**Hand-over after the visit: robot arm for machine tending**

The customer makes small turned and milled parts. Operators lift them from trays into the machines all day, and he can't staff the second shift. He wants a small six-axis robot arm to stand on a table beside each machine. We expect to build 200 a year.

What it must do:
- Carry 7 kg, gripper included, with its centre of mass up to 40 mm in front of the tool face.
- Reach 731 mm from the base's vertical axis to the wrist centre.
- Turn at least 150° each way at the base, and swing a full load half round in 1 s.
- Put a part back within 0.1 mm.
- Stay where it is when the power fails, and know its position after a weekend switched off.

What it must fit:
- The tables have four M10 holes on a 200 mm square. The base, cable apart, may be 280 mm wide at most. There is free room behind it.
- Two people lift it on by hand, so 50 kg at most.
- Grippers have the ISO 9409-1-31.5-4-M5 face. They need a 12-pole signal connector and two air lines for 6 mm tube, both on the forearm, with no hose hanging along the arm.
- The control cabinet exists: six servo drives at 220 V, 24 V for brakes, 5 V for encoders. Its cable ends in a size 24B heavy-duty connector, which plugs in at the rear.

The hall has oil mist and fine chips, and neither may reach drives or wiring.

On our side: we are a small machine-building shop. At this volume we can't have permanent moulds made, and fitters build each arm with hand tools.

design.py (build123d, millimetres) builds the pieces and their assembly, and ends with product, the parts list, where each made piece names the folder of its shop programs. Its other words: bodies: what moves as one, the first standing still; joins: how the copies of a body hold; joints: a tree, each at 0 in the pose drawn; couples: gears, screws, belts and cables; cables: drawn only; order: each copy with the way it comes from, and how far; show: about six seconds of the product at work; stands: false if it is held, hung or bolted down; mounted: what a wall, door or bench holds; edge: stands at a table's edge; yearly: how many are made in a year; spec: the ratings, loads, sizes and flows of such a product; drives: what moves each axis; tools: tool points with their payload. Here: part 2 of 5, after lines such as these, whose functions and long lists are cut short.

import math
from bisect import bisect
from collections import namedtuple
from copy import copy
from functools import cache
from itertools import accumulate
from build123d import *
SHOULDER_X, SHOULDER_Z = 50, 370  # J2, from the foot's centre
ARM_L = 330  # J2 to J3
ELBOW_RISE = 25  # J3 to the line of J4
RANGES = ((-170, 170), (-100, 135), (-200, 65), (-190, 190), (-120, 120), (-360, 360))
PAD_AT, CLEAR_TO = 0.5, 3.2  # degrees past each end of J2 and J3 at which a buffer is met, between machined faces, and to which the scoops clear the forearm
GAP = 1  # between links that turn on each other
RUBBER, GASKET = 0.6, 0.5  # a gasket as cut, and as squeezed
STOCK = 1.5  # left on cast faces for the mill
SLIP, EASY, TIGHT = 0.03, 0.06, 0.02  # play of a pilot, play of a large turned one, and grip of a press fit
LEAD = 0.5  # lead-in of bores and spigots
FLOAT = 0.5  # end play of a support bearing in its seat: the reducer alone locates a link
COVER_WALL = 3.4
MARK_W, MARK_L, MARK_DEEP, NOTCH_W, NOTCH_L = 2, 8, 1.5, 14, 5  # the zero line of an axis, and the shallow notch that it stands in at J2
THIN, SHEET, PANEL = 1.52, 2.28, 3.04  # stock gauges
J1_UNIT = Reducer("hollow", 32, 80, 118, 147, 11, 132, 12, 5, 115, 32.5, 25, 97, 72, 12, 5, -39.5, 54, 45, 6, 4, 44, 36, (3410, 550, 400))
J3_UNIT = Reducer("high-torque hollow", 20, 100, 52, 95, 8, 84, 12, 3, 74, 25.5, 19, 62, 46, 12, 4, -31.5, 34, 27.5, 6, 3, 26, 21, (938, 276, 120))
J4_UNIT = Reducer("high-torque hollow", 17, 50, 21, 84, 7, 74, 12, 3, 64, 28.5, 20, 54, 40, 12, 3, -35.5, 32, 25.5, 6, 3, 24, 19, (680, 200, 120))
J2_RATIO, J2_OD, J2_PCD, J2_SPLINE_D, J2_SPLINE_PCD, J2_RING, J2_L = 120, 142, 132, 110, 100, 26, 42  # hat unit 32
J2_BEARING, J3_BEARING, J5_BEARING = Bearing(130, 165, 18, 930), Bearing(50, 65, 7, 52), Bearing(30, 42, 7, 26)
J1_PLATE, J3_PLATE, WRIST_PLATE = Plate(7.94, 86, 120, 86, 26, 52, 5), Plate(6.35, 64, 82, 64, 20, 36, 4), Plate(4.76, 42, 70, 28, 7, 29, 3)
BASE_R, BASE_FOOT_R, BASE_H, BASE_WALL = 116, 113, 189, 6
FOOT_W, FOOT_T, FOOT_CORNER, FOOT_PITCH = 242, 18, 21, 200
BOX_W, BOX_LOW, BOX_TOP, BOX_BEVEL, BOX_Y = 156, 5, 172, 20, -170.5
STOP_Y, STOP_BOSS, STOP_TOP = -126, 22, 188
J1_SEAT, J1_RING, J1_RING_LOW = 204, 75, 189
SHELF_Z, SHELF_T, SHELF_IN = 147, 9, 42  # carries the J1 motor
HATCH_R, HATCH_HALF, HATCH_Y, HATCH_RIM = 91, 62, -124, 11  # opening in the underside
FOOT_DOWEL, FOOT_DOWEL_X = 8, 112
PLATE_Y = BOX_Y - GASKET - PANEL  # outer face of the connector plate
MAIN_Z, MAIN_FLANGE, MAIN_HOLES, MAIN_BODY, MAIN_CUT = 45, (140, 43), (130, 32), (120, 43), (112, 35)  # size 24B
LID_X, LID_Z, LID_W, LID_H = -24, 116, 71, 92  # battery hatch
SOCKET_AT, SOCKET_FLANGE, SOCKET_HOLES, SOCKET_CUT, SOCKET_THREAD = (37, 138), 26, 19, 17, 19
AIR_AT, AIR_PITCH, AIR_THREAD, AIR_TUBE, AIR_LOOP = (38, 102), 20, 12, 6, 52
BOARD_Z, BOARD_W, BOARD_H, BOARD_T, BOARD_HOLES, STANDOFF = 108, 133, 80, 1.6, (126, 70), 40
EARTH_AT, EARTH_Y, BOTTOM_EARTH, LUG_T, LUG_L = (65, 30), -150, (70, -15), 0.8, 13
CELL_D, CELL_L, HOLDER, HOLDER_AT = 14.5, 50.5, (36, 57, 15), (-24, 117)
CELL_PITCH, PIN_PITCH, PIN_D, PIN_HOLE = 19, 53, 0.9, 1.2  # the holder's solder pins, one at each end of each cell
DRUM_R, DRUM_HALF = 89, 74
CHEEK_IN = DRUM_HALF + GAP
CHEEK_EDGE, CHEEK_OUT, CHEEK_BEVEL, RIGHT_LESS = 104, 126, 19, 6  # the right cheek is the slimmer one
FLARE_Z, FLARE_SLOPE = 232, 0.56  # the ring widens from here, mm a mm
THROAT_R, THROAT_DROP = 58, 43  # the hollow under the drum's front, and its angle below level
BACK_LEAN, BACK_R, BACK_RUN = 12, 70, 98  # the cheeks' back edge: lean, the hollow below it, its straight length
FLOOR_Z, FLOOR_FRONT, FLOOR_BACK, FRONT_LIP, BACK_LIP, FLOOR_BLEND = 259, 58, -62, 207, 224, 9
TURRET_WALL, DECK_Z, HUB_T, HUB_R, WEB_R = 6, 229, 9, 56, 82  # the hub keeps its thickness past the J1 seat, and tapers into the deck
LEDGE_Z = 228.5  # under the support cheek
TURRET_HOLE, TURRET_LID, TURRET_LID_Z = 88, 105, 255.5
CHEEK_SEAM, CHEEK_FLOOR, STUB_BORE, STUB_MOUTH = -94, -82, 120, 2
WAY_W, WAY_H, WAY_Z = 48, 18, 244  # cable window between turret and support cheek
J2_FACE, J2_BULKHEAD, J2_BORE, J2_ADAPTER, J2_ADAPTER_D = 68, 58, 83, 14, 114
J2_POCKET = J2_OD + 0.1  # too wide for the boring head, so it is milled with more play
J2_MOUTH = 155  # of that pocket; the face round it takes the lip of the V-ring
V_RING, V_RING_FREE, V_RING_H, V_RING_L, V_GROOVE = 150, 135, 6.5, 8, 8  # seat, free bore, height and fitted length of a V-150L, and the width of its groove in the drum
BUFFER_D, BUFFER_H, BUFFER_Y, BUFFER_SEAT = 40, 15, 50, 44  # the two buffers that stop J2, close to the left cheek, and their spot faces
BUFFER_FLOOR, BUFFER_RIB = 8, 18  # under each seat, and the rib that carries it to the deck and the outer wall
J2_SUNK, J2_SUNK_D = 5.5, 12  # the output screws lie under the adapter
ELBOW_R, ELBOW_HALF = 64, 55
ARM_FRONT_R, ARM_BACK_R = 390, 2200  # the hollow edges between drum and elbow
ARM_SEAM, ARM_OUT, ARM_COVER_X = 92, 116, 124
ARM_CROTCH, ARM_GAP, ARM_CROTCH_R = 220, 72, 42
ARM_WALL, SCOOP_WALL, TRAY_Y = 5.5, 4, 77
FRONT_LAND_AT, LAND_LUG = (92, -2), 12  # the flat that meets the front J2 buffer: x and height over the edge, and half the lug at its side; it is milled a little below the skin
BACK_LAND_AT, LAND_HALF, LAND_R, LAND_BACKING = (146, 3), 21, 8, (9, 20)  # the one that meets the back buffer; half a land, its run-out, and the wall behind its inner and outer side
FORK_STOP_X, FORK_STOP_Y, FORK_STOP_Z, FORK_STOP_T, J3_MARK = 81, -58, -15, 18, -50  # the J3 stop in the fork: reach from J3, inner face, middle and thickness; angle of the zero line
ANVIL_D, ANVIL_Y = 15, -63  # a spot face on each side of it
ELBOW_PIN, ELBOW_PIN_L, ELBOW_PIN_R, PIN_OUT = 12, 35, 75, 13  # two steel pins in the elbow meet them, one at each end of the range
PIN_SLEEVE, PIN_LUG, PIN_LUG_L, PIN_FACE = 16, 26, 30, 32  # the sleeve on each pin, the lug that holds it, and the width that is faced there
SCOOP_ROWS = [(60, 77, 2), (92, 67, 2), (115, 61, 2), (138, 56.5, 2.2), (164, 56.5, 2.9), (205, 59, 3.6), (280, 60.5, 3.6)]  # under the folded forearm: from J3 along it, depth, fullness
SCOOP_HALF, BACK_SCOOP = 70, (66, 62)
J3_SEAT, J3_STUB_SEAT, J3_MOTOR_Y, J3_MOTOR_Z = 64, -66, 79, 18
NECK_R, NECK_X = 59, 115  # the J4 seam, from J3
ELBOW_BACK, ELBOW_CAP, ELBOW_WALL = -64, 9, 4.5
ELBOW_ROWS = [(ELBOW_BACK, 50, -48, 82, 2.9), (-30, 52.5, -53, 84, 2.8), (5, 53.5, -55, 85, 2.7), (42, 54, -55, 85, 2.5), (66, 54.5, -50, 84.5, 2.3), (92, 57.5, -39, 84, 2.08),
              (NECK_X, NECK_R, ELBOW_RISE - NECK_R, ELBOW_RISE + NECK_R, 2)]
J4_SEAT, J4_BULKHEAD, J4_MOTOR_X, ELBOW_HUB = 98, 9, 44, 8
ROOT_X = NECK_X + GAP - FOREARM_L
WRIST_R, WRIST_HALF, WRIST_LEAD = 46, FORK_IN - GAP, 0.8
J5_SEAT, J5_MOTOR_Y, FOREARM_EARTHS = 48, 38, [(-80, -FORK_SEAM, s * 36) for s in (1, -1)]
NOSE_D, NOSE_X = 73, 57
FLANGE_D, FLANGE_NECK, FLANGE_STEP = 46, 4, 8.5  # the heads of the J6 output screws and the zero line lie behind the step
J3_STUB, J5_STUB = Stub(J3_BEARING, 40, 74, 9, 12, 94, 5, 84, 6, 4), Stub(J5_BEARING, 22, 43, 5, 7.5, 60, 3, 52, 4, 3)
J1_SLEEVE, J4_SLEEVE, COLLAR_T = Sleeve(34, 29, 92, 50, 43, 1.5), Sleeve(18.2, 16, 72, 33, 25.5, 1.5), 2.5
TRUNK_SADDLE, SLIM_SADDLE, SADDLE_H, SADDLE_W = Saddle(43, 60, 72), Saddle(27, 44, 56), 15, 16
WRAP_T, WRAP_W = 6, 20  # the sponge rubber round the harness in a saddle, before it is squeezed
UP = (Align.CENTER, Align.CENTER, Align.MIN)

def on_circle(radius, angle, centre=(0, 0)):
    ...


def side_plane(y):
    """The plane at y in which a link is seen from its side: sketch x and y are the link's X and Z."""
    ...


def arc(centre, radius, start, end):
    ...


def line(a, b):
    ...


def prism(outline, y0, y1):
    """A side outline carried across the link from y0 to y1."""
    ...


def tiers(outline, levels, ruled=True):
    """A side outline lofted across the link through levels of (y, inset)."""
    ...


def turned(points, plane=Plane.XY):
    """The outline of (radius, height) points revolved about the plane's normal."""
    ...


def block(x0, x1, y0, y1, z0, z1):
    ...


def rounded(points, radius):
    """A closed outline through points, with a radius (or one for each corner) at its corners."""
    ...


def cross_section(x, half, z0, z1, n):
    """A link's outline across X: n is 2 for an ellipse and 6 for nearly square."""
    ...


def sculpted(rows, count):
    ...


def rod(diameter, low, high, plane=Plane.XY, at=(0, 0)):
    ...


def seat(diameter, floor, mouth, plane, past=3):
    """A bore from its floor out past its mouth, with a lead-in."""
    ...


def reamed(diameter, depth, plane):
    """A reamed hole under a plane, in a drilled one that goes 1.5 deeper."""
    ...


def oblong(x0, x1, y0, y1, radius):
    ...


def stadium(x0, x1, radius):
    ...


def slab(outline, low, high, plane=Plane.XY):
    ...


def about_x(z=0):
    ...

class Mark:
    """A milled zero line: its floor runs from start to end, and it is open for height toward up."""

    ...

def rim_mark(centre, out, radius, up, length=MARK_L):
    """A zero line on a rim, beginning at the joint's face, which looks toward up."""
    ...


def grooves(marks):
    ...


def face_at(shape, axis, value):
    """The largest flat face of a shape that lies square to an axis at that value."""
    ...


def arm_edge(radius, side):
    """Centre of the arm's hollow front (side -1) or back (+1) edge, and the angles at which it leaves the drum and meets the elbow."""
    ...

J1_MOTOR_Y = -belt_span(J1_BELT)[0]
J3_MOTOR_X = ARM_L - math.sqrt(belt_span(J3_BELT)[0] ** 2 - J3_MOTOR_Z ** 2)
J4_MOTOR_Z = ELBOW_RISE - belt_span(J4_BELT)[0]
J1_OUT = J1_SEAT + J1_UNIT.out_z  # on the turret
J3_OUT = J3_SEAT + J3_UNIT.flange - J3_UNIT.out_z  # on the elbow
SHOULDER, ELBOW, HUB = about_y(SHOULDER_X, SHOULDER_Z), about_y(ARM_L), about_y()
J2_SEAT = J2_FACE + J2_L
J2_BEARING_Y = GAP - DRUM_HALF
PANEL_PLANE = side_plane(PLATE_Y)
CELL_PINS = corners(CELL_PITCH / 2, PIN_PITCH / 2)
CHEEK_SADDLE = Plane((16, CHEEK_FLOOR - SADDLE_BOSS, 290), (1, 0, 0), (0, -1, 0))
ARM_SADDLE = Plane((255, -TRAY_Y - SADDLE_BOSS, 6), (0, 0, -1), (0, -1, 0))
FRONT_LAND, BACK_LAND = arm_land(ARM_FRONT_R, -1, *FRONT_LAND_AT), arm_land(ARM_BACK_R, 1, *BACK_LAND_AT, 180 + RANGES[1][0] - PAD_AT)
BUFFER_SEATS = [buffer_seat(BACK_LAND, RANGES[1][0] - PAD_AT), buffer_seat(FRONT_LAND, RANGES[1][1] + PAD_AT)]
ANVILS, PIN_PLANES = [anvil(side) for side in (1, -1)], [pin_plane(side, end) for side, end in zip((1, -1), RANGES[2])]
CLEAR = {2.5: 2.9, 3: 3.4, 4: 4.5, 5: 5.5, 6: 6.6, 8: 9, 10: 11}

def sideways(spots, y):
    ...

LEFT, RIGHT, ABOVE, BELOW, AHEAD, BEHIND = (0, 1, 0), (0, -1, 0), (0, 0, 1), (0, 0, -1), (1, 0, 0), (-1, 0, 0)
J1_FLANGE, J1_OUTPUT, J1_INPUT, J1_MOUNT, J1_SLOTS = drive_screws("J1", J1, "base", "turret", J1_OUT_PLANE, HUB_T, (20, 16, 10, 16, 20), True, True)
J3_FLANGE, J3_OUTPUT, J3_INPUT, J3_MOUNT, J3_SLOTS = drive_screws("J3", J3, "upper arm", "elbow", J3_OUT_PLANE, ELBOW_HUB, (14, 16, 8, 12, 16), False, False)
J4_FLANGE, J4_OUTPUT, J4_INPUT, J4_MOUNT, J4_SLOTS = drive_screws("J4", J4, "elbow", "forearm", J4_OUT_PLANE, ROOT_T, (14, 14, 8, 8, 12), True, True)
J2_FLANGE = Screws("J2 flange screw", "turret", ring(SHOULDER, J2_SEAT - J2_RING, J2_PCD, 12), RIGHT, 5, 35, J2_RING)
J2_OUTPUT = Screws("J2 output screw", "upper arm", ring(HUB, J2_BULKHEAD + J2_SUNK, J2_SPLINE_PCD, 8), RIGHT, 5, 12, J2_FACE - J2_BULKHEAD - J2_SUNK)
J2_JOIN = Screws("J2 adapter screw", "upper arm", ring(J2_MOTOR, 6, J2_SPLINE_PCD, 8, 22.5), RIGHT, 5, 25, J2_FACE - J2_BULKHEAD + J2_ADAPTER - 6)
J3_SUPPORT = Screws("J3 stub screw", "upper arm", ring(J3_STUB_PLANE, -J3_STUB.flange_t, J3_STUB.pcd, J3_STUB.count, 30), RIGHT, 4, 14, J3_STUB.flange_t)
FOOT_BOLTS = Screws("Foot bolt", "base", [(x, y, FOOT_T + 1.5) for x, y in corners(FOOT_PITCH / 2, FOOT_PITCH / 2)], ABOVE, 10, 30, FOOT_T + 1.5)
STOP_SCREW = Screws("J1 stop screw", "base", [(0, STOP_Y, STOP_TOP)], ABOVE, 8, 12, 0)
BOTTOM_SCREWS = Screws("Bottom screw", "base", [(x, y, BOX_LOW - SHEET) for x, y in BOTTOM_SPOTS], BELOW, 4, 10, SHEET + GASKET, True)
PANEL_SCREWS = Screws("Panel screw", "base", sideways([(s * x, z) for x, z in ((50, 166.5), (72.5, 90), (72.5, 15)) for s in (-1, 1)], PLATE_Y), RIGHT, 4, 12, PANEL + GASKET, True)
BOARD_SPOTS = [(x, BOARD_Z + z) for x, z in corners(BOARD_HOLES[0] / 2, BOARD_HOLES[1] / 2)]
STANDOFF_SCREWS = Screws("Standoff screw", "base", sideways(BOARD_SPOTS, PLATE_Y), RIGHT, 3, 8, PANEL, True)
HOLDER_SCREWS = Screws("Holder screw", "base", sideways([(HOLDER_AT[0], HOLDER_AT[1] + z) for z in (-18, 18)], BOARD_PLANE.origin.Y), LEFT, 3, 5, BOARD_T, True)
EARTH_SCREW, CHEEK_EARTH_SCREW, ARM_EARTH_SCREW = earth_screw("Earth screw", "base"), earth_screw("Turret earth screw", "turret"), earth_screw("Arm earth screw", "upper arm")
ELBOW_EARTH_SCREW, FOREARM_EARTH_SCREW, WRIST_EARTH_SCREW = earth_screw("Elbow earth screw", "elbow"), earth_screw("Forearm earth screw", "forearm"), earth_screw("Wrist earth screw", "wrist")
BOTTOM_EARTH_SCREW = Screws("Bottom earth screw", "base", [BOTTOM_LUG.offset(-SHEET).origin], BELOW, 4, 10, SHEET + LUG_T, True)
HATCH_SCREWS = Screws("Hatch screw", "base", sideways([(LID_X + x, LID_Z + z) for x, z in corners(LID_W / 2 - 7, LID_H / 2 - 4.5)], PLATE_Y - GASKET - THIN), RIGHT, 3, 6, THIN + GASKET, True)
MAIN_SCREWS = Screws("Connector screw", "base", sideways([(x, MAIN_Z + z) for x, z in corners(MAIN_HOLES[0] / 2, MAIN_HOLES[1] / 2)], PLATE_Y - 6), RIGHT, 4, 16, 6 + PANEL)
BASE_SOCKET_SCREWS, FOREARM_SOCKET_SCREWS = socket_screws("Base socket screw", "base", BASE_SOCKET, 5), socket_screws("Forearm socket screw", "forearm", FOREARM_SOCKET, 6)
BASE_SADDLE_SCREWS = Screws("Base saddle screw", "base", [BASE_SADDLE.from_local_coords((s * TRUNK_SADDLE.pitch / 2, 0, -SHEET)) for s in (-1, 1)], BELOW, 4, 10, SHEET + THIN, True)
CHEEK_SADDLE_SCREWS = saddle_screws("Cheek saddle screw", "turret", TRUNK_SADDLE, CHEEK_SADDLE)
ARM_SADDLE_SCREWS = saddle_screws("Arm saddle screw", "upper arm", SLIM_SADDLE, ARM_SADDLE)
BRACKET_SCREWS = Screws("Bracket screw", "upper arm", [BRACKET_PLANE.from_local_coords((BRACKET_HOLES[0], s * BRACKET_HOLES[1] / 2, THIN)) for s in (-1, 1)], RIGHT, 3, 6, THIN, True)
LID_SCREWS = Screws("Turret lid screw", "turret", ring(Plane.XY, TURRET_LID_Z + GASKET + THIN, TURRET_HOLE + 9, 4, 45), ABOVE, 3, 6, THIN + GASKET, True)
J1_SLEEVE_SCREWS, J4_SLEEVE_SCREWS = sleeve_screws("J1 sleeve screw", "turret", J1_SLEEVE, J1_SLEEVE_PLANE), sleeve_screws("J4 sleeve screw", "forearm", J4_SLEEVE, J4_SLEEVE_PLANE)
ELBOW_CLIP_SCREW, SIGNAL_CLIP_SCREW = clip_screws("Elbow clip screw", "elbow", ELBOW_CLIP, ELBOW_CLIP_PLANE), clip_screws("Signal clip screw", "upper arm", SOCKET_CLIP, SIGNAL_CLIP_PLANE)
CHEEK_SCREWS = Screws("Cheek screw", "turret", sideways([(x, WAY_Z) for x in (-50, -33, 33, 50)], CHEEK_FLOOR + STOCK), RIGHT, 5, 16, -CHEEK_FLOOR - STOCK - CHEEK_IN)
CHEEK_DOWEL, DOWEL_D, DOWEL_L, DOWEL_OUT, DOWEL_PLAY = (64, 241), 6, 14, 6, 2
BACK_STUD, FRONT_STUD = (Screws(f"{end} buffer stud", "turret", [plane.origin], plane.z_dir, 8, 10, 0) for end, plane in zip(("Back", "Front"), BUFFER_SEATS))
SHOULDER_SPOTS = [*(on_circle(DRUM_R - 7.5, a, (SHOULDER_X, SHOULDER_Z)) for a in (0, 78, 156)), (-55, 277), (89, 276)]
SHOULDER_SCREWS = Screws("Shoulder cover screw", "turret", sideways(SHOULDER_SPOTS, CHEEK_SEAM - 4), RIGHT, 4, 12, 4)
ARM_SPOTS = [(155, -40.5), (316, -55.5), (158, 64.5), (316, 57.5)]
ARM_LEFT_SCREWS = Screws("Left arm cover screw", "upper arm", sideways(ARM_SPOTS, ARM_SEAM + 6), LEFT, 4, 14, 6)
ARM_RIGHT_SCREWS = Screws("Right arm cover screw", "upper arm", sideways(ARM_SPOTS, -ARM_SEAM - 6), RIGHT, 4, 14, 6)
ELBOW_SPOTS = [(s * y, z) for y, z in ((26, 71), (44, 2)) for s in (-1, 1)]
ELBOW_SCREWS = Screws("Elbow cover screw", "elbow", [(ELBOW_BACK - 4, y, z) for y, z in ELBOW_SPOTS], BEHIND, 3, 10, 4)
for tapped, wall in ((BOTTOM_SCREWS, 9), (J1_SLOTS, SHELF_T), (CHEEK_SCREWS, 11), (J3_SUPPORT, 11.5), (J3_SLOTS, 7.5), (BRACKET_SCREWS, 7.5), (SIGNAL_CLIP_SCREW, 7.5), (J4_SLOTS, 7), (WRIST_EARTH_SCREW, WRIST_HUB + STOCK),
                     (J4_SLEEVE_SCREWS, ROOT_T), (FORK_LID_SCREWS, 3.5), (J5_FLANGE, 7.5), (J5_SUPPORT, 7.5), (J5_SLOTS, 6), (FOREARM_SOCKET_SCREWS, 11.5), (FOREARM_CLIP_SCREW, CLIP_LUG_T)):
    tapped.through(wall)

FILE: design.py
# A pair of zero lines lies across each joint, in line when the axis is at zero
J3_MARK_AT = on_circle(ELBOW_R - 0.5, J3_MARK, (ARM_L, MARK_DEEP))
BASE_MARKS = [rim_mark((0, 0, BASE_H), side, BASE_R - 0.5, ABOVE, 11) for side in (AHEAD, BEHIND)]
TURRET_MARKS = [rim_mark((0, 0, BASE_H + GAP), side, BASE_R, BELOW) for side in (LEFT, RIGHT)]
CHEEK_MARK, DRUM_MARK = rim_mark((SHOULDER_X, -CHEEK_IN, SHOULDER_Z), AHEAD, DRUM_R - 0.5, LEFT, 11), rim_mark((0, -DRUM_HALF, 0), BELOW, DRUM_R - 0.5, RIGHT)
FORK_MARK = Mark(*sideways([J3_MARK_AT], ELBOW_HALF), *sideways([J3_MARK_AT], ARM_SEAM - MARK_L), BELOW, 4)
BARREL_MARK = rim_mark((0, ELBOW_HALF, 0), *sideways([on_circle(1, J3_MARK + 90)], 0), ELBOW_R - 1.5, LEFT, 3)
NECK_MARK, ROOT_MARK = rim_mark((NECK_X, 0, ELBOW_RISE), LEFT, NECK_R - 0.5, AHEAD, 11), rim_mark((ROOT_X, 0, 0), LEFT, NECK_R - 0.5, BEHIND, 11)
PRONG_MARK, WRIST_MARK = Mark((0, WRIST_HALF, WRIST_R), (0, J5_SEAT, WRIST_R), ABOVE, 3), rim_mark((0, WRIST_HALF, 0), ABOVE, WRIST_R, LEFT, 6)
NOSE_MARK, FLANGE_MARK = rim_mark((NOSE_X, 0, 0), ABOVE, NOSE_D / 2, AHEAD), rim_mark((0, 0, FLANGE_STEP), AHEAD, FLANGE_D / 2, ABOVE, 3)

# The castings' hidden corners are drawn without the pattern maker's R2 fillets
# ================================================================ base
def box_outline(inset=0):
    """The connector box seen from behind."""
    x, top, cut = BOX_W / 2 - inset, BOX_TOP - inset, BOX_BEVEL - 0.6 * inset
    return rounded([(-x, BOX_LOW + inset), (x, BOX_LOW + inset), (x, top - cut), (x - cut, top), (cut - x, top), (-x, top - cut)], [3, 3, 8, 8, 8, 8])


def bottom_outline(grow=0):
    """The opening in the base's underside: round, with a tail under the J1 motor"""
    r, half = HATCH_R + grow, HATCH_HALF + grow
    with BuildSketch() as opening:
        Circle(r)
        with Locations((0, (HATCH_Y - grow) / 2)):
            RectangleRounded(2 * half, grow - HATCH_Y, 4 + grow)
        fillet([v for v in opening.vertices() if abs(math.hypot(v.X, v.Y) - r) < 0.01 and abs(abs(v.X) - half) < 0.01], 20 - grow)
    return opening.face().outer_wire()


@cache
def base_outer():
    with BuildPart() as base:
        Cone(BASE_FOOT_R, BASE_R, BASE_H, align=UP, rotation=(0, 0, 90))
        add(prism(box_outline(), BOX_Y, 0))
        fillet([e for e in base.edges(Select.NEW) if (e @ 0.5).Z > BOX_LOW + 0.01], 5)
        with BuildPart(mode=Mode.PRIVATE) as foot:
            with BuildSketch():
                RectangleRounded(FOOT_W, FOOT_W, FOOT_CORNER)
            extrude(amount=FOOT_T)
            fillet(foot.edges().group_by(Axis.Z)[-1], 3)
        add(foot.part)
        with BuildSketch(Plane.XZ):  # blend of the wall into the foot
            with BuildLine():
                Polyline((BASE_FOOT_R + 4.6, FOOT_T), (BASE_FOOT_R + 4.6, FOOT_T - 2), (BASE_FOOT_R - 3, FOOT_T - 2), (BASE_FOOT_R - 3, FOOT_T + 9), (BASE_FOOT_R + 0.2, FOOT_T + 6))
                RadiusArc((BASE_FOOT_R + 0.2, FOOT_T + 6), (BASE_FOOT_R + 4.6, FOOT_T), -7)
            make_face()
        revolve(axis=Axis.Z)
        add(rod(2 * J1_RING, BASE_H - 1, J1_SEAT))
        add(slab(oblong(-STOP_BOSS / 2, STOP_BOSS / 2, STOP_Y - STOP_BOSS / 2, -100, 7), BOX_TOP - 2, STOP_TOP))
        add(block(BASE_R - 1.2, BASE_R + 1, -3, 3, BASE_H - 11, BASE_H - 2), mode=Mode.SUBTRACT)  # notch of the zero line
        add(prism(oblong(-60, 60, 6, 12, 2), FOOT_W / 2 - 1, FOOT_W / 2 + 1), mode=Mode.SUBTRACT)  # datum strip
    return base.part


@cache
def base_room():
    """What the core leaves hollow: the drum, the box and their three openings"""
    floor, roof = BOX_LOW + 9, BASE_H - BASE_WALL
    with BuildPart() as room:
        add(turned([(0, floor), (BASE_FOOT_R - BASE_WALL - 3, floor), (BASE_FOOT_R - BASE_WALL + 0.3, floor + 6), (BASE_R - BASE_WALL, roof - 5), (BASE_R - BASE_WALL - 5, roof), (J1_RING - 3, roof),
                    (J1_RING - 8, J1_RING_LOW), (J1_UNIT.body / 2 - STOCK, J1_RING_LOW), (J1_UNIT.body / 2 - STOCK, J1_SEAT + 8), (0, J1_SEAT + 8)]))
        add(prism(box_outline(BASE_WALL), BOX_Y - 8, -40) - block(-99, 99, BOX_Y + 22, 0, 0, floor))
        add(slab(bottom_outline(), -8, floor + 1))
        add(slab(bottom_outline(HATCH_RIM - STOCK), -8, BOX_LOW - STOCK))
        add([rod(11, -BOX_Y - 15, -BOX_Y + 9, Plane.XZ, spot) for spot in PANEL_SCREWS.spots()], mode=Mode.SUBTRACT)
        add(prism(oblong(EARTH_AT[0] - 4.5, BOX_W / 2, EARTH_AT[1] - 4.5, EARTH_AT[1] + 4.5, 4), EARTH_Y - STOCK, EARTH_Y + 14), mode=Mode.SUBTRACT)
        add([block(s * SHELF_IN, s * 120, J1_MOTOR_Y - 36, J1_MOTOR_Y + 36, SHELF_Z + 1.5, SHELF_Z + SHELF_T) for s in (-1, 1)] + J1_SLOTS.pads(14, 3), mode=Mode.SUBTRACT)
    return room.part


def make_base():
    with BuildPart() as base:
        add(base_outer())
        add(base_room(), mode=Mode.SUBTRACT)
        add(seat(J1_UNIT.body, J1_RING_LOW - 2, J1_SEAT, Plane.XY), mode=Mode.SUBTRACT)
        add(slab(bottom_outline(HATCH_RIM), -1, BOX_LOW + GASKET), mode=Mode.SUBTRACT)
        add(J1_SLOTS.spot_faces(16, J1_SLOTS.grip) + FOOT_BOLTS.spot_faces(22, 2) + EARTH_SCREW.spot_faces(12, EARTH_SCREW.grip), mode=Mode.SUBTRACT)
        add([reamed(FOOT_DOWEL, 9, Plane((s * FOOT_DOWEL_X, 0, 0), z_dir=BELOW)) for s in (-1, 1)], mode=Mode.SUBTRACT)
        add(FOOT_BOLTS.holes() + J1_FLANGE.threads() + J1_SLOTS.threads() + BOTTOM_SCREWS.threads() + PANEL_SCREWS.threads() + STOP_SCREW.threads() + EARTH_SCREW.threads() + grooves(BASE_MARKS), mode=Mode.SUBTRACT)
    return base.part


def gasket_under(lid, axis, value, opening=None):
    """A flat gasket of the shape of a cover's seam, or of a flat lid less its opening"""
    seam = face_at(lid, axis, value)
    with BuildPart() as gasket:
        extrude(seam, RUBBER, dir=seam.normal_at(), clean=False)
        if opening:
            add(opening, mode=Mode.SUBTRACT)
    return gasket.part


def make_bottom_plate():
    """Closes the underside, where the J1 motor and belt are reached"""
    with BuildPart() as plate:
        add(slab(bottom_outline(HATCH_RIM - 0.5), BOX_LOW - SHEET, BOX_LOW))
        add(BOTTOM_SCREWS.holes() + BASE_SADDLE_SCREWS.holes() + BOTTOM_EARTH_SCREW.holes(), mode=Mode.SUBTRACT)
    return plate.part


def make_bottom_gasket():
    return gasket_under(make_bottom_plate(), "Z", BOX_LOW, slab(bottom_outline(), 0, 2 * BOX_LOW))


def battery_opening():
    """The way to the cells"""
    return prism(Pos(LID_X, LID_Z) * oblong(9 - LID_W / 2, LID_W / 2 - 9, 10 - LID_H / 2, LID_H / 2 - 10, 6), PLATE_Y - 1, PLATE_Y + PANEL)

def make_connector_plate():
    with BuildPart() as plate:
        add(prism(box_outline(), PLATE_Y, PLATE_Y + PANEL))
        with BuildSketch(PANEL_PLANE):
            with Locations((0, MAIN_Z)):
                RectangleRounded(*MAIN_CUT, 3)
            with Locations(SOCKET_AT):
                Circle(SOCKET_CUT / 2)
            with Locations(AIR_AT):
                with GridLocations(AIR_PITCH, 0, 2, 1):
                    Circle(AIR_THREAD / 2 + 0.1)
        extrude(amount=-PANEL, mode=Mode.SUBTRACT)
        add(battery_opening(), mode=Mode.SUBTRACT)
        add(PANEL_SCREWS.holes() + STANDOFF_SCREWS.holes() + MAIN_SCREWS.holes() + HATCH_SCREWS.threads() + BASE_SOCKET_SCREWS.threads(), mode=Mode.SUBTRACT)
    return plate.part


def make_connector_gasket():
    with BuildPart() as gasket:
        with BuildSketch(side_plane(BOX_Y - GASKET + RUBBER)):
            add(Face(box_outline()))
            add(Face(box_outline(BASE_WALL)), mode=Mode.SUBTRACT)
            with Locations(PANEL_SCREWS.spots()):
                Circle(5.4)
                Circle(CLEAR[4] / 2, mode=Mode.SUBTRACT)
        extrude(amount=RUBBER)
    return gasket.part


def make_battery_hatch():
    with BuildPart() as hatch:
        with BuildSketch(PANEL_PLANE.offset(GASKET)):
            with Locations((LID_X, LID_Z)):
                RectangleRounded(LID_W, LID_H, 3)
        extrude(amount=THIN)
        add(HATCH_SCREWS.holes(), mode=Mode.SUBTRACT)
    return hatch.part


def make_hatch_gasket():
    return gasket_under(make_battery_hatch(), "Y", PLATE_Y - GASKET, battery_opening())


def make_encoder_board():
    """Passes the six encoder lines on with their screens, and keeps the encoders alive from the cells"""
    with BuildPart() as board:
        with BuildSketch():
            Rectangle(BOARD_W, BOARD_H)
            with Locations([(x, z - BOARD_Z) for x, z in BOARD_SPOTS + HOLDER_SCREWS.spots()]):
                Circle(1.6, mode=Mode.SUBTRACT)
            with Locations([(HOLDER_AT[0] + x, HOLDER_AT[1] - BOARD_Z + z) for x, z in CELL_PINS]):
                Circle(PIN_HOLE / 2, mode=Mode.SUBTRACT)
        extrude(amount=BOARD_T)
    return board.part


# ================================================================ turret
def cheek_outline(inset=0):
    """The turret seen from its side: the drum, the throat under its front, and the leaning back."""
    hub, r = (SHOULDER_X, SHOULDER_Z), DRUM_R - inset
    throat = on_circle(DRUM_R + THROAT_R, -THROAT_DROP, hub)
    knee = on_circle(BACK_RUN, 270 - BACK_LEAN, on_circle(DRUM_R, 180 - BACK_LEAN, hub))
    hollow = on_circle(BACK_R, 180 - BACK_LEAN, knee)
    front, back = on_circle(THROAT_R + inset, 225, throat), on_circle(BACK_R + inset, -55, hollow)
    front_end, back_end = on_circle(35, -45, front), on_circle(60, 215, back)
    low = BASE_H - 30
    return Wire([arc(hub, r, -THROAT_DROP, 60), arc(hub, r, 60, 180 - BACK_LEAN), line(on_circle(r, 180 - BACK_LEAN, hub), on_circle(BACK_R + inset, -BACK_LEAN, hollow)),
                 arc(hollow, BACK_R + inset, -BACK_LEAN, -55), line(back, back_end), line(back_end, (back_end[0], low)), line((back_end[0], low), (front_end[0], low)),
                 line((front_end[0], low), front_end), line(front_end, front), arc(throat, THROAT_R + inset, 225, 180 - THROAT_DROP)])


def on_flare(edge):
    """True of the edges where the cheeks run into the flaring ring."""
    off = [abs(math.hypot(p.X, p.Y) - BASE_R - FLARE_SLOPE * max(p.Z - FLARE_Z, 0)) for p in edge.positions([0, 0.3, 0.5, 1])]
    return max(off) < 1.8 and edge.geom_type == GeomType.BSPLINE


@cache
def shoulder_body(wall=0):
    """The turret with both cheeks: the side outline, bevelled, inside the ring that flares up to it."""
    edge, out, top, lift = CHEEK_EDGE - 0.4 * wall, CHEEK_OUT - wall, 480, wall * FLARE_SLOPE / 2
    r = BASE_R - wall
    with BuildPart() as skin:
        add(tiers(cheek_outline, [(RIGHT_LESS - out, CHEEK_BEVEL + 0.4 * wall), (RIGHT_LESS - edge, wall), (edge, wall), (out, CHEEK_BEVEL + 0.4 * wall)]))
        if not wall:
            fillet([e for e in skin.edges() if e.bounding_box().size.Y < 0.1 and e.center().Z > BASE_H + 15], 7)
        with BuildSketch(Plane.XZ):
            add(Face(rounded([(0, BASE_H + GAP), (r, BASE_H + GAP), (r, FLARE_Z + lift), (r + FLARE_SLOPE * (top - FLARE_Z), top + lift), (0, top + lift)], [0, 0, 40 + wall, 0, 0])))
        revolve(axis=Axis.Z, mode=Mode.INTERSECT)
        if not wall:
            fillet([e for e in skin.edges() if on_flare(e)], 8)
    return skin.part


def turret_gap(wall=0):
    """The room between the cheeks, over a floor that falls away to front and back and blends into the left cheek; the right cheek comes off, and has no blend"""
    floor = rounded([(150, FRONT_LIP - wall), (FLOOR_FRONT, FLOOR_Z - wall), (FLOOR_BACK, FLOOR_Z - wall), (-150, BACK_LIP - wall), (-150, 500), (150, 500)], [0, 30, 30, 0, 0, 0])
    with BuildPart() as gap:
        add(prism(floor, -CHEEK_IN - 9, CHEEK_IN + wall))
        if not wall:
            fillet([e for e in gap.edges().group_by(Axis.Y)[-1] if e.center().Z < FLOOR_Z + 1], FLOOR_BLEND)
    return gap.part


@cache
def turret_outer():
    with BuildPart() as turret:
        add(shoulder_body())
        add(turret_gap(), mode=Mode.SUBTRACT)
        add(block(-200, 200, -200, -CHEEK_IN, LEDGE_Z, 500), mode=Mode.SUBTRACT)
        with BuildPart(mode=Mode.PRIVATE) as lug:  # meets the stop screw on the base
            add(prism(rounded([(BASE_R - 5, BASE_H + GAP), (BASE_R + 15, BASE_H + GAP), (BASE_R + 15, 208), (BASE_R - 5, 219)], [0, 0, 5, 0]), -7, 7))
        add(lug.part)
        add([rod(BUFFER_D + 2, -deep, 0, plane) for plane, deep in zip(BUFFER_SEATS, (17, 6))])
    return turret.part


@cache
def turret_room():
    """The skirt over the J1 reducer, the cable room under the floor, and the hollow left cheek with the J2 pocket"""
    skirt, under, hub = BASE_R - TURRET_WALL, DECK_Z - TURRET_WALL, J1_OUT + HUB_T + STOCK
    with BuildPart() as room:
        add(shoulder_body(TURRET_WALL) & block(-98, 95, 11 - CHEEK_IN, 200, DECK_Z, 330))
        add(turret_gap(TURRET_WALL), mode=Mode.SUBTRACT)
        add(rod(J2_OD + 28, 0, 130, SHOULDER), mode=Mode.SUBTRACT)
        add(turned([(0, under), (WEB_R, under), (WEB_R, DECK_Z), (HUB_R, hub), (0, hub)]), mode=Mode.SUBTRACT)
        add([rod(10, TURRET_LID_Z - 7, FLOOR_Z, at=tuple(p.origin)[:2]) for p in LID_SCREWS.planes], mode=Mode.SUBTRACT)
        for plane in BUFFER_SEATS:
            add([rod(BUFFER_SEAT + 6, -BUFFER_FLOOR, 9, plane), slab(stadium(0, BUFFER_D, BUFFER_RIB / 2), -35, 0, plane)], mode=Mode.SUBTRACT)
        add(turned([(0, BASE_H - 8), (skirt, BASE_H - 8), (skirt, under - 5), (skirt - 5, under), (63, under), (60, J1_OUT - 3.5), (J1_UNIT.out_d / 2 - STOCK, J1_OUT - 3.5), (J1_UNIT.out_d / 2 - STOCK, J1_OUT - STOCK),
                    (J1_SLEEVE.od / 2 - 2, J1_OUT - STOCK), (J1_SLEEVE.od / 2 - 2, hub + 2), (0, hub + 2)]))
        add(rod(TURRET_HOLE, hub + 2, FLOOR_Z + 8))
        add(prism(oblong(-WAY_W / 2, WAY_W / 2, WAY_Z - WAY_H / 2, WAY_Z + WAY_H / 2, 5), -CHEEK_IN - 8, 12 - CHEEK_IN))
        add(turned([(0, CHEEK_IN - 8), (J2_MOUTH / 2, CHEEK_IN - 8), (J2_MOUTH / 2, CHEEK_IN + 5), (J2_OD / 2 + 9, CHEEK_IN + 8), (J2_OD / 2 + 9, J2_SEAT - 12), (J2_OD / 2 + 5, J2_SEAT - 8), (J2_OD / 2 - STOCK, J2_SEAT - 8), (J2_OD / 2 - STOCK, J2_SEAT - STOCK),
                    (J2_PCD / 2 - 6, J2_SEAT - STOCK), (J2_PCD / 2 - 9, CHEEK_OUT - TURRET_WALL), (0, CHEEK_OUT - TURRET_WALL)], SHOULDER))
        add(prism(oblong(-10, 50, 270, 320, 8), CHEEK_IN + TURRET_WALL + 1, J2_SEAT - 11))  # joins pocket and cheek for the core
    return room.part


def make_turret():
    with BuildPart() as turret:
        add(turret_outer())
        add(turret_room(), mode=Mode.SUBTRACT)
        add(rod(J1_UNIT.body + 4, J1_OUT - 6, J1_OUT - 2), mode=Mode.SUBTRACT)
        add(seat(J1_UNIT.out_d, J1_OUT, J1_OUT - 2, Plane.XY, 1), mode=Mode.SUBTRACT)
        add(rod(TURRET_HOLE - 3, J1_OUT + HUB_T, J1_OUT + HUB_T + 3), mode=Mode.SUBTRACT)
        add(seat(J1_SLEEVE.od, J1_OUT - 1, J1_OUT + HUB_T, Plane.XY, 1), mode=Mode.SUBTRACT)
        add(rod(TURRET_LID + 1, TURRET_LID_Z, FLOOR_Z + 1), mode=Mode.SUBTRACT)
        add(seat(J2_POCKET, J2_SEAT, J2_SEAT - 8, SHOULDER, 1), mode=Mode.SUBTRACT)
        add([rod(BUFFER_SEAT, 0, 2 * BUFFER_H, plane) for plane in BUFFER_SEATS], mode=Mode.SUBTRACT)
        add(J1_OUTPUT.holes() + J1_SLEEVE_SCREWS.threads() + J2_FLANGE.threads() + LID_SCREWS.threads() + CHEEK_SCREWS.threads() + BACK_STUD.threads() + FRONT_STUD.threads() + grooves(TURRET_MARKS), mode=Mode.SUBTRACT)
        add(reamed(DOWEL_D - TIGHT, DOWEL_L - DOWEL_OUT, Plane(*sideways([CHEEK_DOWEL], -CHEEK_IN), z_dir=RIGHT)), mode=Mode.SUBTRACT)
    return turret.part


def make_turret_lid():
    """Closes the hole over the J1 output screws"""
    with BuildPart() as lid:
        add(rod(TURRET_LID, TURRET_LID_Z + GASKET, TURRET_LID_Z + GASKET + THIN))
        add(LID_SCREWS.holes(), mode=Mode.SUBTRACT)
    return lid.part


def make_turret_gasket():
    return gasket_under(make_turret_lid(), "Z", TURRET_LID_Z + GASKET, rod(TURRET_HOLE, DECK_Z, FLOOR_Z))


def saddle_land(saddle, plane, low, high):
    """Where a saddle and the harness in it bear on a casting"""
    return slab(oblong(-saddle.length / 2, saddle.length / 2, -WRAP_W / 2 - 1, WRAP_W / 2 + 1, 4), low, high, plane)


def right_of(y0, y1, wall=0):
    """A slice of the right cheek, standing clear of the ledge under it."""
    low = LEDGE_Z + 0.8 + wall
    return shoulder_body(wall) & slab(Wire.make_polygon([(y0, low + 0.02 * (-CHEEK_IN - y0)), (y0, 500), (y1, 500), (y1, low + 0.02 * (-CHEEK_IN - y1))]), -200, 200, Plane.YZ)


@cache
def support_cheek_outer():
    with BuildPart() as cheek:
        add(right_of(CHEEK_SEAM, -CHEEK_IN))
        journal, shoulder, end = (J2_BEARING.bore + TIGHT) / 2, J2_BEARING.bore / 2 + 3, J2_BEARING_Y + J2_BEARING.width  # journal m5
        add(turned([(0, -CHEEK_IN - 1), (shoulder, -CHEEK_IN - 1), (shoulder, J2_BEARING_Y), (journal, J2_BEARING_Y), (journal, end - LEAD), (journal - LEAD, end), (0, end)], SHOULDER))
        add(block(SHOULDER_X + DRUM_R - 1, SHOULDER_X + DRUM_R + 1, -CHEEK_IN - NOTCH_L, -CHEEK_IN, SHOULDER_Z - NOTCH_W / 2, SHOULDER_Z + NOTCH_W / 2), mode=Mode.SUBTRACT)  # notch of the zero line
    return cheek.part


@cache
def support_cheek_room():
    """The cable way from the window up into the hollow stub"""
    with BuildPart() as room:
        add(right_of(CHEEK_SEAM - 5, CHEEK_FLOOR, 5))
        add([rod(12, -CHEEK_FLOOR - 1, 8 - CHEEK_SEAM, Plane.XZ, spot) for spot in SHOULDER_SPOTS], mode=Mode.SUBTRACT)
        add([saddle_land(TRUNK_SADDLE, CHEEK_SADDLE, -3, STOCK)] + CHEEK_EARTH_SCREW.pads(11, 5), mode=Mode.SUBTRACT)
        add(turned([(0, CHEEK_FLOOR - 1), (STUB_BORE / 2 - STOCK, CHEEK_FLOOR - 1), (STUB_BORE / 2 - STOCK, -45), (0, -45)], SHOULDER))
        add(prism(oblong(-WAY_W / 2, WAY_W / 2, WAY_Z - WAY_H / 2 + 1, WAY_Z + WAY_H / 2, 5), CHEEK_FLOOR - 1, 8 - CHEEK_IN))
    return room.part


def dowel_slot():
    x, z = CHEEK_DOWEL
    with BuildSketch() as slot:
        with Locations((x, z)):
            SlotCenterToCenter(DOWEL_PLAY, DOWEL_D + SLIP, rotation=90)
    return slot.face().outer_wire()


def make_support_cheek():
    """The turret's right cheek comes off for the upper arm to go in, and leads the harness up to J2

    Its own bearing centres it on the reducer's axis, and a dowel in an upright slot clocks it; only then are its screws tightened.
    The joint face round the cable window is laid with flange sealant, which isn't drawn
    """
    r, end = STUB_BORE / 2, J2_BEARING_Y + J2_BEARING.width
    with BuildPart() as cheek:
        add(support_cheek_outer())
        add(support_cheek_room(), mode=Mode.SUBTRACT)
        add(turned([(0, CHEEK_FLOOR), (r + STUB_MOUTH, CHEEK_FLOOR), (r, CHEEK_FLOOR + STUB_MOUTH), (r, end - STUB_MOUTH), (r + STUB_MOUTH, end), (0, end)], SHOULDER), mode=Mode.SUBTRACT)
        add([saddle_land(TRUNK_SADDLE, CHEEK_SADDLE, 0, 3)] + CHEEK_EARTH_SCREW.spot_faces(13, CHEEK_EARTH_SCREW.grip), mode=Mode.SUBTRACT)
        add(CHEEK_SCREWS.holes(4) + SHOULDER_SCREWS.threads() + CHEEK_SADDLE_SCREWS.threads() + CHEEK_EARTH_SCREW.threads(), mode=Mode.SUBTRACT)
        add([prism(dowel_slot(), -CHEEK_IN - DOWEL_OUT - 2, -CHEEK_IN), CHEEK_MARK.groove()], mode=Mode.SUBTRACT)
    return cheek.part


def cover_bosses(screws, diameter, height):
    """Drafted bosses inside a cover, from behind its seam up into its skin"""
    return [turned([(0, -screws.grip - 3), (diameter / 2, -screws.grip - 3), (diameter / 2 + 0.03 * height, height), (0, height)], plane) for plane in screws.planes]


def cover(outer, room, screws, sunk):
    with BuildPart() as part:
        add(outer)
        add(room, mode=Mode.SUBTRACT)
        add(screws.holes(sunk), mode=Mode.SUBTRACT)
    return part.part


def shoulder_cover_outer():
    return right_of(-140, CHEEK_SEAM - GASKET)


def shoulder_cover_room():
    with BuildPart() as room:
        add(right_of(-140, CHEEK_SEAM + 1, COVER_WALL + 0.6))
        add(cover_bosses(SHOULDER_SCREWS, 13, 30), mode=Mode.SUBTRACT)
    return room.part


@cache
def make_shoulder_cover():
    return cover(shoulder_cover_outer(), shoulder_cover_room(), SHOULDER_SCREWS, 30)


def make_shoulder_gasket():
    return gasket_under(make_shoulder_cover(), "Y", CHEEK_SEAM - GASKET)


# ================================================================ upper arm
def arm_outline(inset=0, start=None):
    """The upper arm seen from its side; with start, the part that the covers take, from that x to the elbow."""
    (front, f0, f1), (back, b0, b1) = arm_edge(ARM_FRONT_R, -1), arm_edge(ARM_BACK_R, 1)
    rf, rb = ARM_FRONT_R + inset, ARM_BACK_R + inset
    if start:
        small, large = 13 - inset / 3, 28 - inset / 1.2  # corners at the front and at the back
        f0, b0 = -math.degrees(math.acos((front[0] - start - small) / (rf + small))), math.degrees(math.acos((back[0] - start - large) / (rb + large)))
        low, high = on_circle(rf + small, f0 + 180, front), on_circle(rb + large, b0 + 180, back)
        end = [arc(high, large, b0, 180), line((start, high[1]), (start, low[1])), arc(low, small, 180, 360 + f0)]
    else:
        end = [arc((0, 0), DRUM_R - inset, b0, 360 + f0)]
    return Wire([arc(front, rf, f0 + 180, f1 + 180), arc((ARM_L, 0), ELBOW_R - inset, f1, b1), arc(back, rb, b1 + 180, b0 + 180), *end])


def arm_waist(wall=0):
    half = DRUM_HALF - 0.5 - wall
    with BuildPart() as waist:
        add(prism(arm_outline(0.4 + wall), -half, half))
        fillet([e for e in waist.edges() if e.bounding_box().size.Y < 0.1], 11 - wall)
    return waist.part


def arm_gap(wall=0):
    """The fork's gap, and the scoops into which the forearm folds at both ends of its range."""
    gap = slab(oblong(ARM_CROTCH - wall, 460, -ARM_GAP - wall, ARM_GAP + wall, ARM_CROTCH_R + wall), -120, 120)
    thin = min(wall, SCOOP_WALL)  # the J3 motor lies close behind the front scoop
    front = sculpted([(x, SCOOP_HALF + thin, -deep - thin, deep + thin, n) for x, deep, n in SCOOP_ROWS], 12)
    back = Solid.extrude(Face(Wire([Edge.make_ellipse(BACK_SCOOP[0] + wall, BACK_SCOOP[1] + wall, Plane.YZ.offset(40))])), (220, 0, 0))
    return [gap, *(Pos(ARM_L, 0, 0) * Rot(0, 90 + angle, 0) * Pos(0, 0, rise) * scoop
                   for angle, rise, scoop in ((RANGES[2][1] + CLEAR_TO, ELBOW_RISE, front), (RANGES[2][0] - CLEAR_TO, ELBOW_RISE - 0.5, back)))]


def back_land():
    """The raised land on the arm's back, drafted more toward the elbow, where it leans"""
    return Solid.make_loft([BACK_LAND.offset(level) * oblong(-half, half + lean, -half, half, half - 15) for level, half, lean in ((-13, LAND_HALF + 2, 2), (0, LAND_HALF, 0))], True)


def across_land(land):
    """A land seen from the arm's side, at its inner edge: X runs along it, and Y out of it."""
    return Plane(land.from_local_coords((0, -LAND_HALF, 0)), -land.x_dir, land.y_dir)


def land_backing(land):
    """The wall behind a land thickens toward the arm's side"""
    inner, outer, near, far = *LAND_BACKING, -LAND_HALF - 3, DRUM_HALF - BUFFER_Y
    return land.location * slab(Wire.make_polygon([(near, 0), (near, -inner), (far, -outer), (far, 0)]), -LAND_HALF - 3, LAND_HALF + 3, Plane.YZ)


@cache
def upper_arm_outer():
    with BuildPart() as arm:
        add(arm_waist())
        add(rod(2 * DRUM_R, -DRUM_HALF, DRUM_HALF, HUB))
        add(prism(arm_outline(0, ARM_COVER_X - 0.5), -ARM_SEAM, ARM_SEAM))
        add(arm_gap(), mode=Mode.SUBTRACT)
        add([rod(2 * ELBOW_R - 1, *sorted((s * (ELBOW_HALF + GAP), s * TRAY_Y)), ELBOW) for s in (-1, 1)])
        add(prism(oblong(ARM_L - FORK_STOP_X, ARM_L - ELBOW_R + 9, FORK_STOP_Z - FORK_STOP_T / 2, FORK_STOP_Z + FORK_STOP_T / 2, 1), -ARM_GAP - 3, FORK_STOP_Y))  # stop for the elbow's pins
        edge = [FRONT_LAND.from_local_coords((x, 0, z)) for x, z in ((-LAND_LUG - 3, -6.5), (-LAND_LUG + 1, 2.6), (LAND_LUG - 1, 2.6), (LAND_LUG + 3, -6.5))]
        add([prism(rounded([(p.X, p.Z) for p in edge], [0, 2, 2, 0]), DRUM_HALF - 1 - LAND_LUG, DRUM_HALF - 1), back_land()])
        add(block(-NOTCH_W / 2, NOTCH_W / 2, -DRUM_HALF, NOTCH_L - DRUM_HALF, -DRUM_R - 1, 1 - DRUM_R), mode=Mode.SUBTRACT)  # notch of the zero line
    return arm.part


@cache
def upper_arm_room():
    """The drum and waist that hold the J2 and J3 motors, the belt tray on the left and the cable tray on the right"""
    wall_in, seal_back = DRUM_HALF - 0.5 - ARM_WALL, CHEEK_IN - V_RING_L - ARM_WALL
    with BuildPart() as room:
        add([arm_waist(ARM_WALL), prism(arm_outline(ARM_WALL + 0.2, ARM_COVER_X + 4), ARM_WALL - TRAY_Y, TRAY_Y - ARM_WALL)])
        add(block(-100, ARM_CROTCH + 20, -99, 99, -99, 99), mode=Mode.INTERSECT)
        add(arm_gap(5) + [land_backing(land) for land in (FRONT_LAND, BACK_LAND)], mode=Mode.SUBTRACT)
        add(turned([(0, J2_BULKHEAD - STOCK), (J2_ADAPTER_D / 2 + 3, J2_BULKHEAD - STOCK), (J2_ADAPTER_D / 2 + 6, seal_back), (DRUM_R - 3, seal_back), (DRUM_R + 3, wall_in + 2), (0, wall_in + 2)], HUB), mode=Mode.SUBTRACT)
        add(rod(J2_BEARING.od + 12, -DRUM_HALF, J2_BEARING_Y + J2_BEARING.width + 5, HUB), mode=Mode.SUBTRACT)
        shoulder = J2_BEARING_Y + J2_BEARING.width - STOCK
        add(turned([(0, -DRUM_HALF - 8), (J2_BEARING.od / 2 - STOCK, -DRUM_HALF - 8), (J2_BEARING.od / 2 - STOCK, shoulder), (J2_BEARING.od / 2 - 3.5, shoulder), (J2_BEARING.od / 2 - 3.5, 0), (J2_BORE / 2 - STOCK, 0),
                    (J2_BORE / 2 - STOCK, J2_FACE + STOCK), (J2_SPLINE_D / 2 - STOCK, J2_FACE + STOCK), (J2_SPLINE_D / 2 - STOCK, DRUM_HALF + 8), (0, DRUM_HALF + 8)], HUB))
        for s, floor, bore in ((1, J3_SEAT, J3_UNIT.body), (-1, -J3_STUB_SEAT, J3_STUB.pilot)):
            with BuildPart(mode=Mode.PRIVATE) as tray:
                add(prism(arm_outline(5, ARM_COVER_X + 4), s * TRAY_Y, s * (ARM_SEAM + 8)))
                add(turned([(0, s * (ELBOW_HALF - 8)), (bore / 2 - STOCK, s * (ELBOW_HALF - 8)), (bore / 2 - STOCK, s * (floor + STOCK)), (ELBOW_R - 11, s * (floor + STOCK)), (ELBOW_R - 7.5, s * (floor + 5)), (ELBOW_R - 7.5, s * (TRAY_Y + 1)), (0, s * (TRAY_Y + 1))], ELBOW))
                add([rod(12, -110, 110, Plane.XZ, spot) for spot in ARM_SPOTS], mode=Mode.SUBTRACT)
                if s > 0:
                    add([prism(oblong(J3_MOTOR_X - 28, J3_MOTOR_X + 28, *sorted((J3_MOTOR_Z + k * 31, J3_MOTOR_Z + k * 41)), 3), TRAY_Y - 1, J3_MOTOR_Y + STOCK) for k in (-1, 1)], mode=Mode.SUBTRACT)
                    add(prism(oblong(J3_MOTOR_X - 40, J3_MOTOR_X + 33, J3_MOTOR_Z - 32, J3_MOTOR_Z + 32, 4), wall_in - 6, J3_MOTOR_Y + 3))
                else:
                    add([saddle_land(SLIM_SADDLE, ARM_SADDLE, -3, STOCK)] + BRACKET_SCREWS.pads(10, 3) + SIGNAL_CLIP_SCREW.pads(10, 3) + ARM_EARTH_SCREW.pads(10, 7), mode=Mode.SUBTRACT)
                    add(prism(oblong(ARM_COVER_X + 7, ARM_COVER_X + 68, -18, 44, 10), -TRAY_Y - 1, 6 - wall_in))
            add(tray.part)
    return room.part

def make_upper_arm():
    with BuildPart() as arm:
        add(upper_arm_outer())
        add(upper_arm_room(), mode=Mode.SUBTRACT)
        add([seat(J2_SPLINE_D, J2_FACE, DRUM_HALF, HUB), rod(J2_ADAPTER_D + 2, J2_BULKHEAD - 3, J2_BULKHEAD, HUB), seat(J2_BEARING.od, J2_BEARING_Y + J2_BEARING.width + FLOAT, -DRUM_HALF, HUB)], mode=Mode.SUBTRACT)
        add(seat(J2_BORE, J2_FACE + 1, J2_BULKHEAD, HUB, 1), mode=Mode.SUBTRACT)
        inner, outer, floor = V_RING / 2, V_RING / 2 + V_GROOVE, CHEEK_IN - V_RING_L
        add(turned([(inner, floor), (outer, floor), (outer, DRUM_HALF), (inner - LEAD, DRUM_HALF), (inner, DRUM_HALF - LEAD)], HUB), mode=Mode.SUBTRACT)
        add([rod(J3_UNIT.od + 2, J3_SEAT, J3_SEAT + 3, ELBOW), rod(J3_STUB.flange + 2, J3_STUB_SEAT - 3, J3_STUB_SEAT, ELBOW)], mode=Mode.SUBTRACT)
        add([seat(J3_UNIT.body, ELBOW_HALF, J3_SEAT, ELBOW, 1), seat(J3_STUB.pilot, -ELBOW_HALF, J3_STUB_SEAT, ELBOW, 1)], mode=Mode.SUBTRACT)
        add(prism(oblong(J3_MOTOR_X - 34, J3_MOTOR_X + 34, J3_MOTOR_Z - 41.5, J3_MOTOR_Z + 41.5, 5), J3_MOTOR_Y, ARM_SEAM + 1), mode=Mode.SUBTRACT)
        add(slab(stadium(-LAND_HALF, LAND_HALF, LAND_R), 0, DRUM_HALF, across_land(FRONT_LAND.offset(LAND_R))), mode=Mode.SUBTRACT)
        add([rod(ANVIL_D, 0, ELBOW_R, plane) for plane in ANVILS], mode=Mode.SUBTRACT)
        add([face for screws in (BRACKET_SCREWS, SIGNAL_CLIP_SCREW, ARM_EARTH_SCREW) for face in screws.spot_faces(12, screws.grip)], mode=Mode.SUBTRACT)
        add(BRACKET_SCREWS.threads() + SIGNAL_CLIP_SCREW.threads() + ARM_EARTH_SCREW.threads() + grooves([DRUM_MARK, FORK_MARK]), mode=Mode.SUBTRACT)
        add([saddle_land(SLIM_SADDLE, ARM_SADDLE, 0, 3)] + [rod(J2_SUNK_D, 0, J2_SUNK + 1, plane) for plane in J2_OUTPUT.planes], mode=Mode.SUBTRACT)
        add(J2_OUTPUT.holes() + J2_JOIN.holes() + J3_FLANGE.threads() + J3_SUPPORT.threads() + J3_SLOTS.threads() + ARM_LEFT_SCREWS.threads() + ARM_RIGHT_SCREWS.threads() + ARM_SADDLE_SCREWS.threads(), mode=Mode.SUBTRACT)
    return arm.part


def arm_cover_body(wall=0):
    """Upright at the seam, then rounded in to a flat crown, with a ramp toward the shoulder."""
    steps = [(0, 0, -3), (5, 0.3, 1), (10, 1.3, 5), (15, 3.8, 10), (19, 7.8, 15), (21.2, 12, 19.5), (22, 16, 24)]  # height, inset, ramp
    low = ARM_SEAM + GASKET - STOCK * bool(wall)
    rise = (ARM_OUT - wall - low) / steps[-1][0]
    return Solid.make_loft([side_plane(low + h * rise) * arm_outline(inset + wall * (1.05 - h / 36), ARM_COVER_X + ramp + wall * (1.4 - h / 28)) for h, inset, ramp in steps])


def arm_cover_room():
    with BuildPart() as room:
        add(arm_cover_body(COVER_WALL))
        add(cover_bosses(ARM_LEFT_SCREWS, 13.5, 20), mode=Mode.SUBTRACT)
    return room.part


@cache
def make_left_arm_cover():
    return cover(arm_cover_body(), arm_cover_room(), ARM_LEFT_SCREWS, 20)


def make_right_arm_cover():
    with BuildPart() as part:
        add(mirror(make_left_arm_cover(), Plane.XZ, mode=Mode.PRIVATE))
    return part.part


def make_arm_gasket():
    return gasket_under(make_left_arm_cover(), "Y", ARM_SEAM + GASKET)


# ================================================================ elbow
@cache
def elbow_body(wall=0):
    rows = [(x, half - wall, z0 + wall * (1.08 if x > 50 else 1), z1 - wall, n) for x, half, z0, z1, n in ELBOW_ROWS]
    if wall:
        rows[0] = (ELBOW_BACK - 8, *rows[0][1:])
    return sculpted(rows, 14)


def elbow_barrel(wall=0):
    r, half = ELBOW_R - 1.5 - wall, ELBOW_HALF - wall * 1.3
    return turned([(0, -half), (r, -half), (r, wall * 0.3 - 45), (r - 13, -24), (r - 13, 24), (r, 45 - wall * 0.3), (r, half), (0, half)], HUB)


@cache
def elbow_outer():
    with BuildPart() as elbow:
        add(elbow_body())
        add(elbow_barrel())
        add([Solid.make_loft([plane.offset(-deep) * stadium(-PIN_LUG, 0, PIN_LUG / 2 + deep / 45) for deep in (0, ELBOW_HALF)], True) for plane in PIN_PLANES])  # drafted lugs of the stop pins
    return elbow.part


@cache
def elbow_room():
    """The J3 hubs, the ledges of the J4 motor and the bulkhead of the J4 reducer"""
    bulkhead, ledge = J4_SEAT - J4_BULKHEAD, J4_MOTOR_X + WRIST_PLATE.thickness
    bearing_in = J3_STUB_SEAT + J3_STUB.reach + J3_BEARING.width
    with BuildPart() as room:
        add(elbow_body(ELBOW_WALL) & block(-99, bulkhead, -99, 99, -99, 99))
        add(elbow_barrel(ELBOW_WALL))
        add([rod(J3_UNIT.out_d + 4, J3_OUT - ELBOW_HUB - STOCK, 60, HUB), rod(J3_BEARING.od + 11, -60, bearing_in + 4, HUB)], mode=Mode.SUBTRACT)
        add([block(ledge + 1, ledge + 7, s * 23, s * 60, J4_MOTOR_Z - 14, J4_MOTOR_Z + 14) for s in (-1, 1)] + J4_SLOTS.pads(9, 3), mode=Mode.SUBTRACT)
        for face, wall in zip(ELBOW_CLIP_SCREW.far_side() + ELBOW_EARTH_SCREW.far_side(), (ABOVE, LEFT, RIGHT)):  # lugs on the roof and on both walls
            add(slab(oblong(-4.5, 16, -4.5, 4.5, 4), -12, STOCK, Plane(face.origin, wall, BEHIND)), mode=Mode.SUBTRACT)
        add([slab(stadium(0, J4_BULKHEAD, PIN_LUG / 2 - 0.5), -PIN_LUG_L, 0, plane) - rod(J4_UNIT.body + 4, 0, J4_SEAT, about_x(ELBOW_RISE)) for plane in PIN_PLANES], mode=Mode.SUBTRACT)
        add([rod(9, ELBOW_BACK - 9, ELBOW_BACK + 12, Plane.YZ, spot) for spot in ELBOW_SPOTS], mode=Mode.SUBTRACT)
        add([rod(J3_UNIT.shaft + 4, 30, ELBOW_HALF + 8, HUB), rod(J3_BEARING.od - 5, -ELBOW_HALF - 8, -30, HUB)])
        add(turned([(0, bulkhead - 2), (J4_UNIT.body / 2 - STOCK, bulkhead - 2), (J4_UNIT.body / 2 - STOCK, J4_SEAT + STOCK), (NECK_R - 11, J4_SEAT + STOCK), (NECK_R - 7, J4_SEAT + 6), (NECK_R - 6, NECK_X + 8), (0, NECK_X + 8)], about_x(ELBOW_RISE)))
    return room.part


def make_elbow_housing():
    bearing_in = J3_STUB_SEAT + J3_STUB.reach + J3_BEARING.width
    with BuildPart() as elbow:
        add(elbow_outer())
        add(elbow_room(), mode=Mode.SUBTRACT)
        add([seat(J3_UNIT.out_d, J3_OUT, ELBOW_HALF, HUB), seat(J3_BEARING.od, bearing_in + FLOAT, -ELBOW_HALF, HUB)], mode=Mode.SUBTRACT)
        add(rod(J4_UNIT.od + 2, J4_SEAT, J4_SEAT + 3, about_x(ELBOW_RISE)), mode=Mode.SUBTRACT)
        add(seat(J4_UNIT.body, J4_SEAT - J4_BULKHEAD - 1, J4_SEAT, about_x(ELBOW_RISE), 1), mode=Mode.SUBTRACT)
        add([slab(stadium(-PIN_LUG, 0, PIN_FACE / 2), 0, 5, plane) for plane in PIN_PLANES], mode=Mode.SUBTRACT)
        add([reamed(ELBOW_PIN - TIGHT, ELBOW_PIN_L - PIN_OUT, plane) for plane in PIN_PLANES], mode=Mode.SUBTRACT)
        add(J4_SLOTS.spot_faces(10, J4_SLOTS.grip) + J3_OUTPUT.spot_faces(10) + ELBOW_CLIP_SCREW.spot_faces(12, ELBOW_CLIP_SCREW.grip) + ELBOW_EARTH_SCREW.spot_faces(12, LUG_T), mode=Mode.SUBTRACT)
        add(J3_OUTPUT.holes() + J4_FLANGE.threads() + J4_SLOTS.threads() + ELBOW_SCREWS.threads() + ELBOW_CLIP_SCREW.threads() + ELBOW_EARTH_SCREW.threads() + grooves([BARREL_MARK, NECK_MARK]), mode=Mode.SUBTRACT)
    return elbow.part


def elbow_cap(wall=0):
    _, half, z0, z1, n = ELBOW_ROWS[0]
    steps = [(0, 0), (0.3, 0.4), (0.6, 1.8), (0.85, 4.5), (1, 9)]  # share of the depth, inset
    low = ELBOW_BACK - GASKET + STOCK * bool(wall)
    depth = low - ELBOW_BACK + ELBOW_CAP - wall
    return Solid.make_loft([cross_section(low - share * depth, half - d, z0 + d, z1 - d, n) for share, d in ((share, inset + wall * (1.2 - 0.8 * share)) for share, inset in steps)])


def elbow_cover_room():
    with BuildPart() as room:
        add(elbow_cap(COVER_WALL))
        add(cover_bosses(ELBOW_SCREWS, 10.5, 8), mode=Mode.SUBTRACT)
    return room.part


@cache
def make_elbow_cover():
    return cover(elbow_cap(), elbow_cover_room(), ELBOW_SCREWS, 8)


def make_elbow_gasket():
    return gasket_under(make_elbow_cover(), "X", ELBOW_BACK - GASKET)
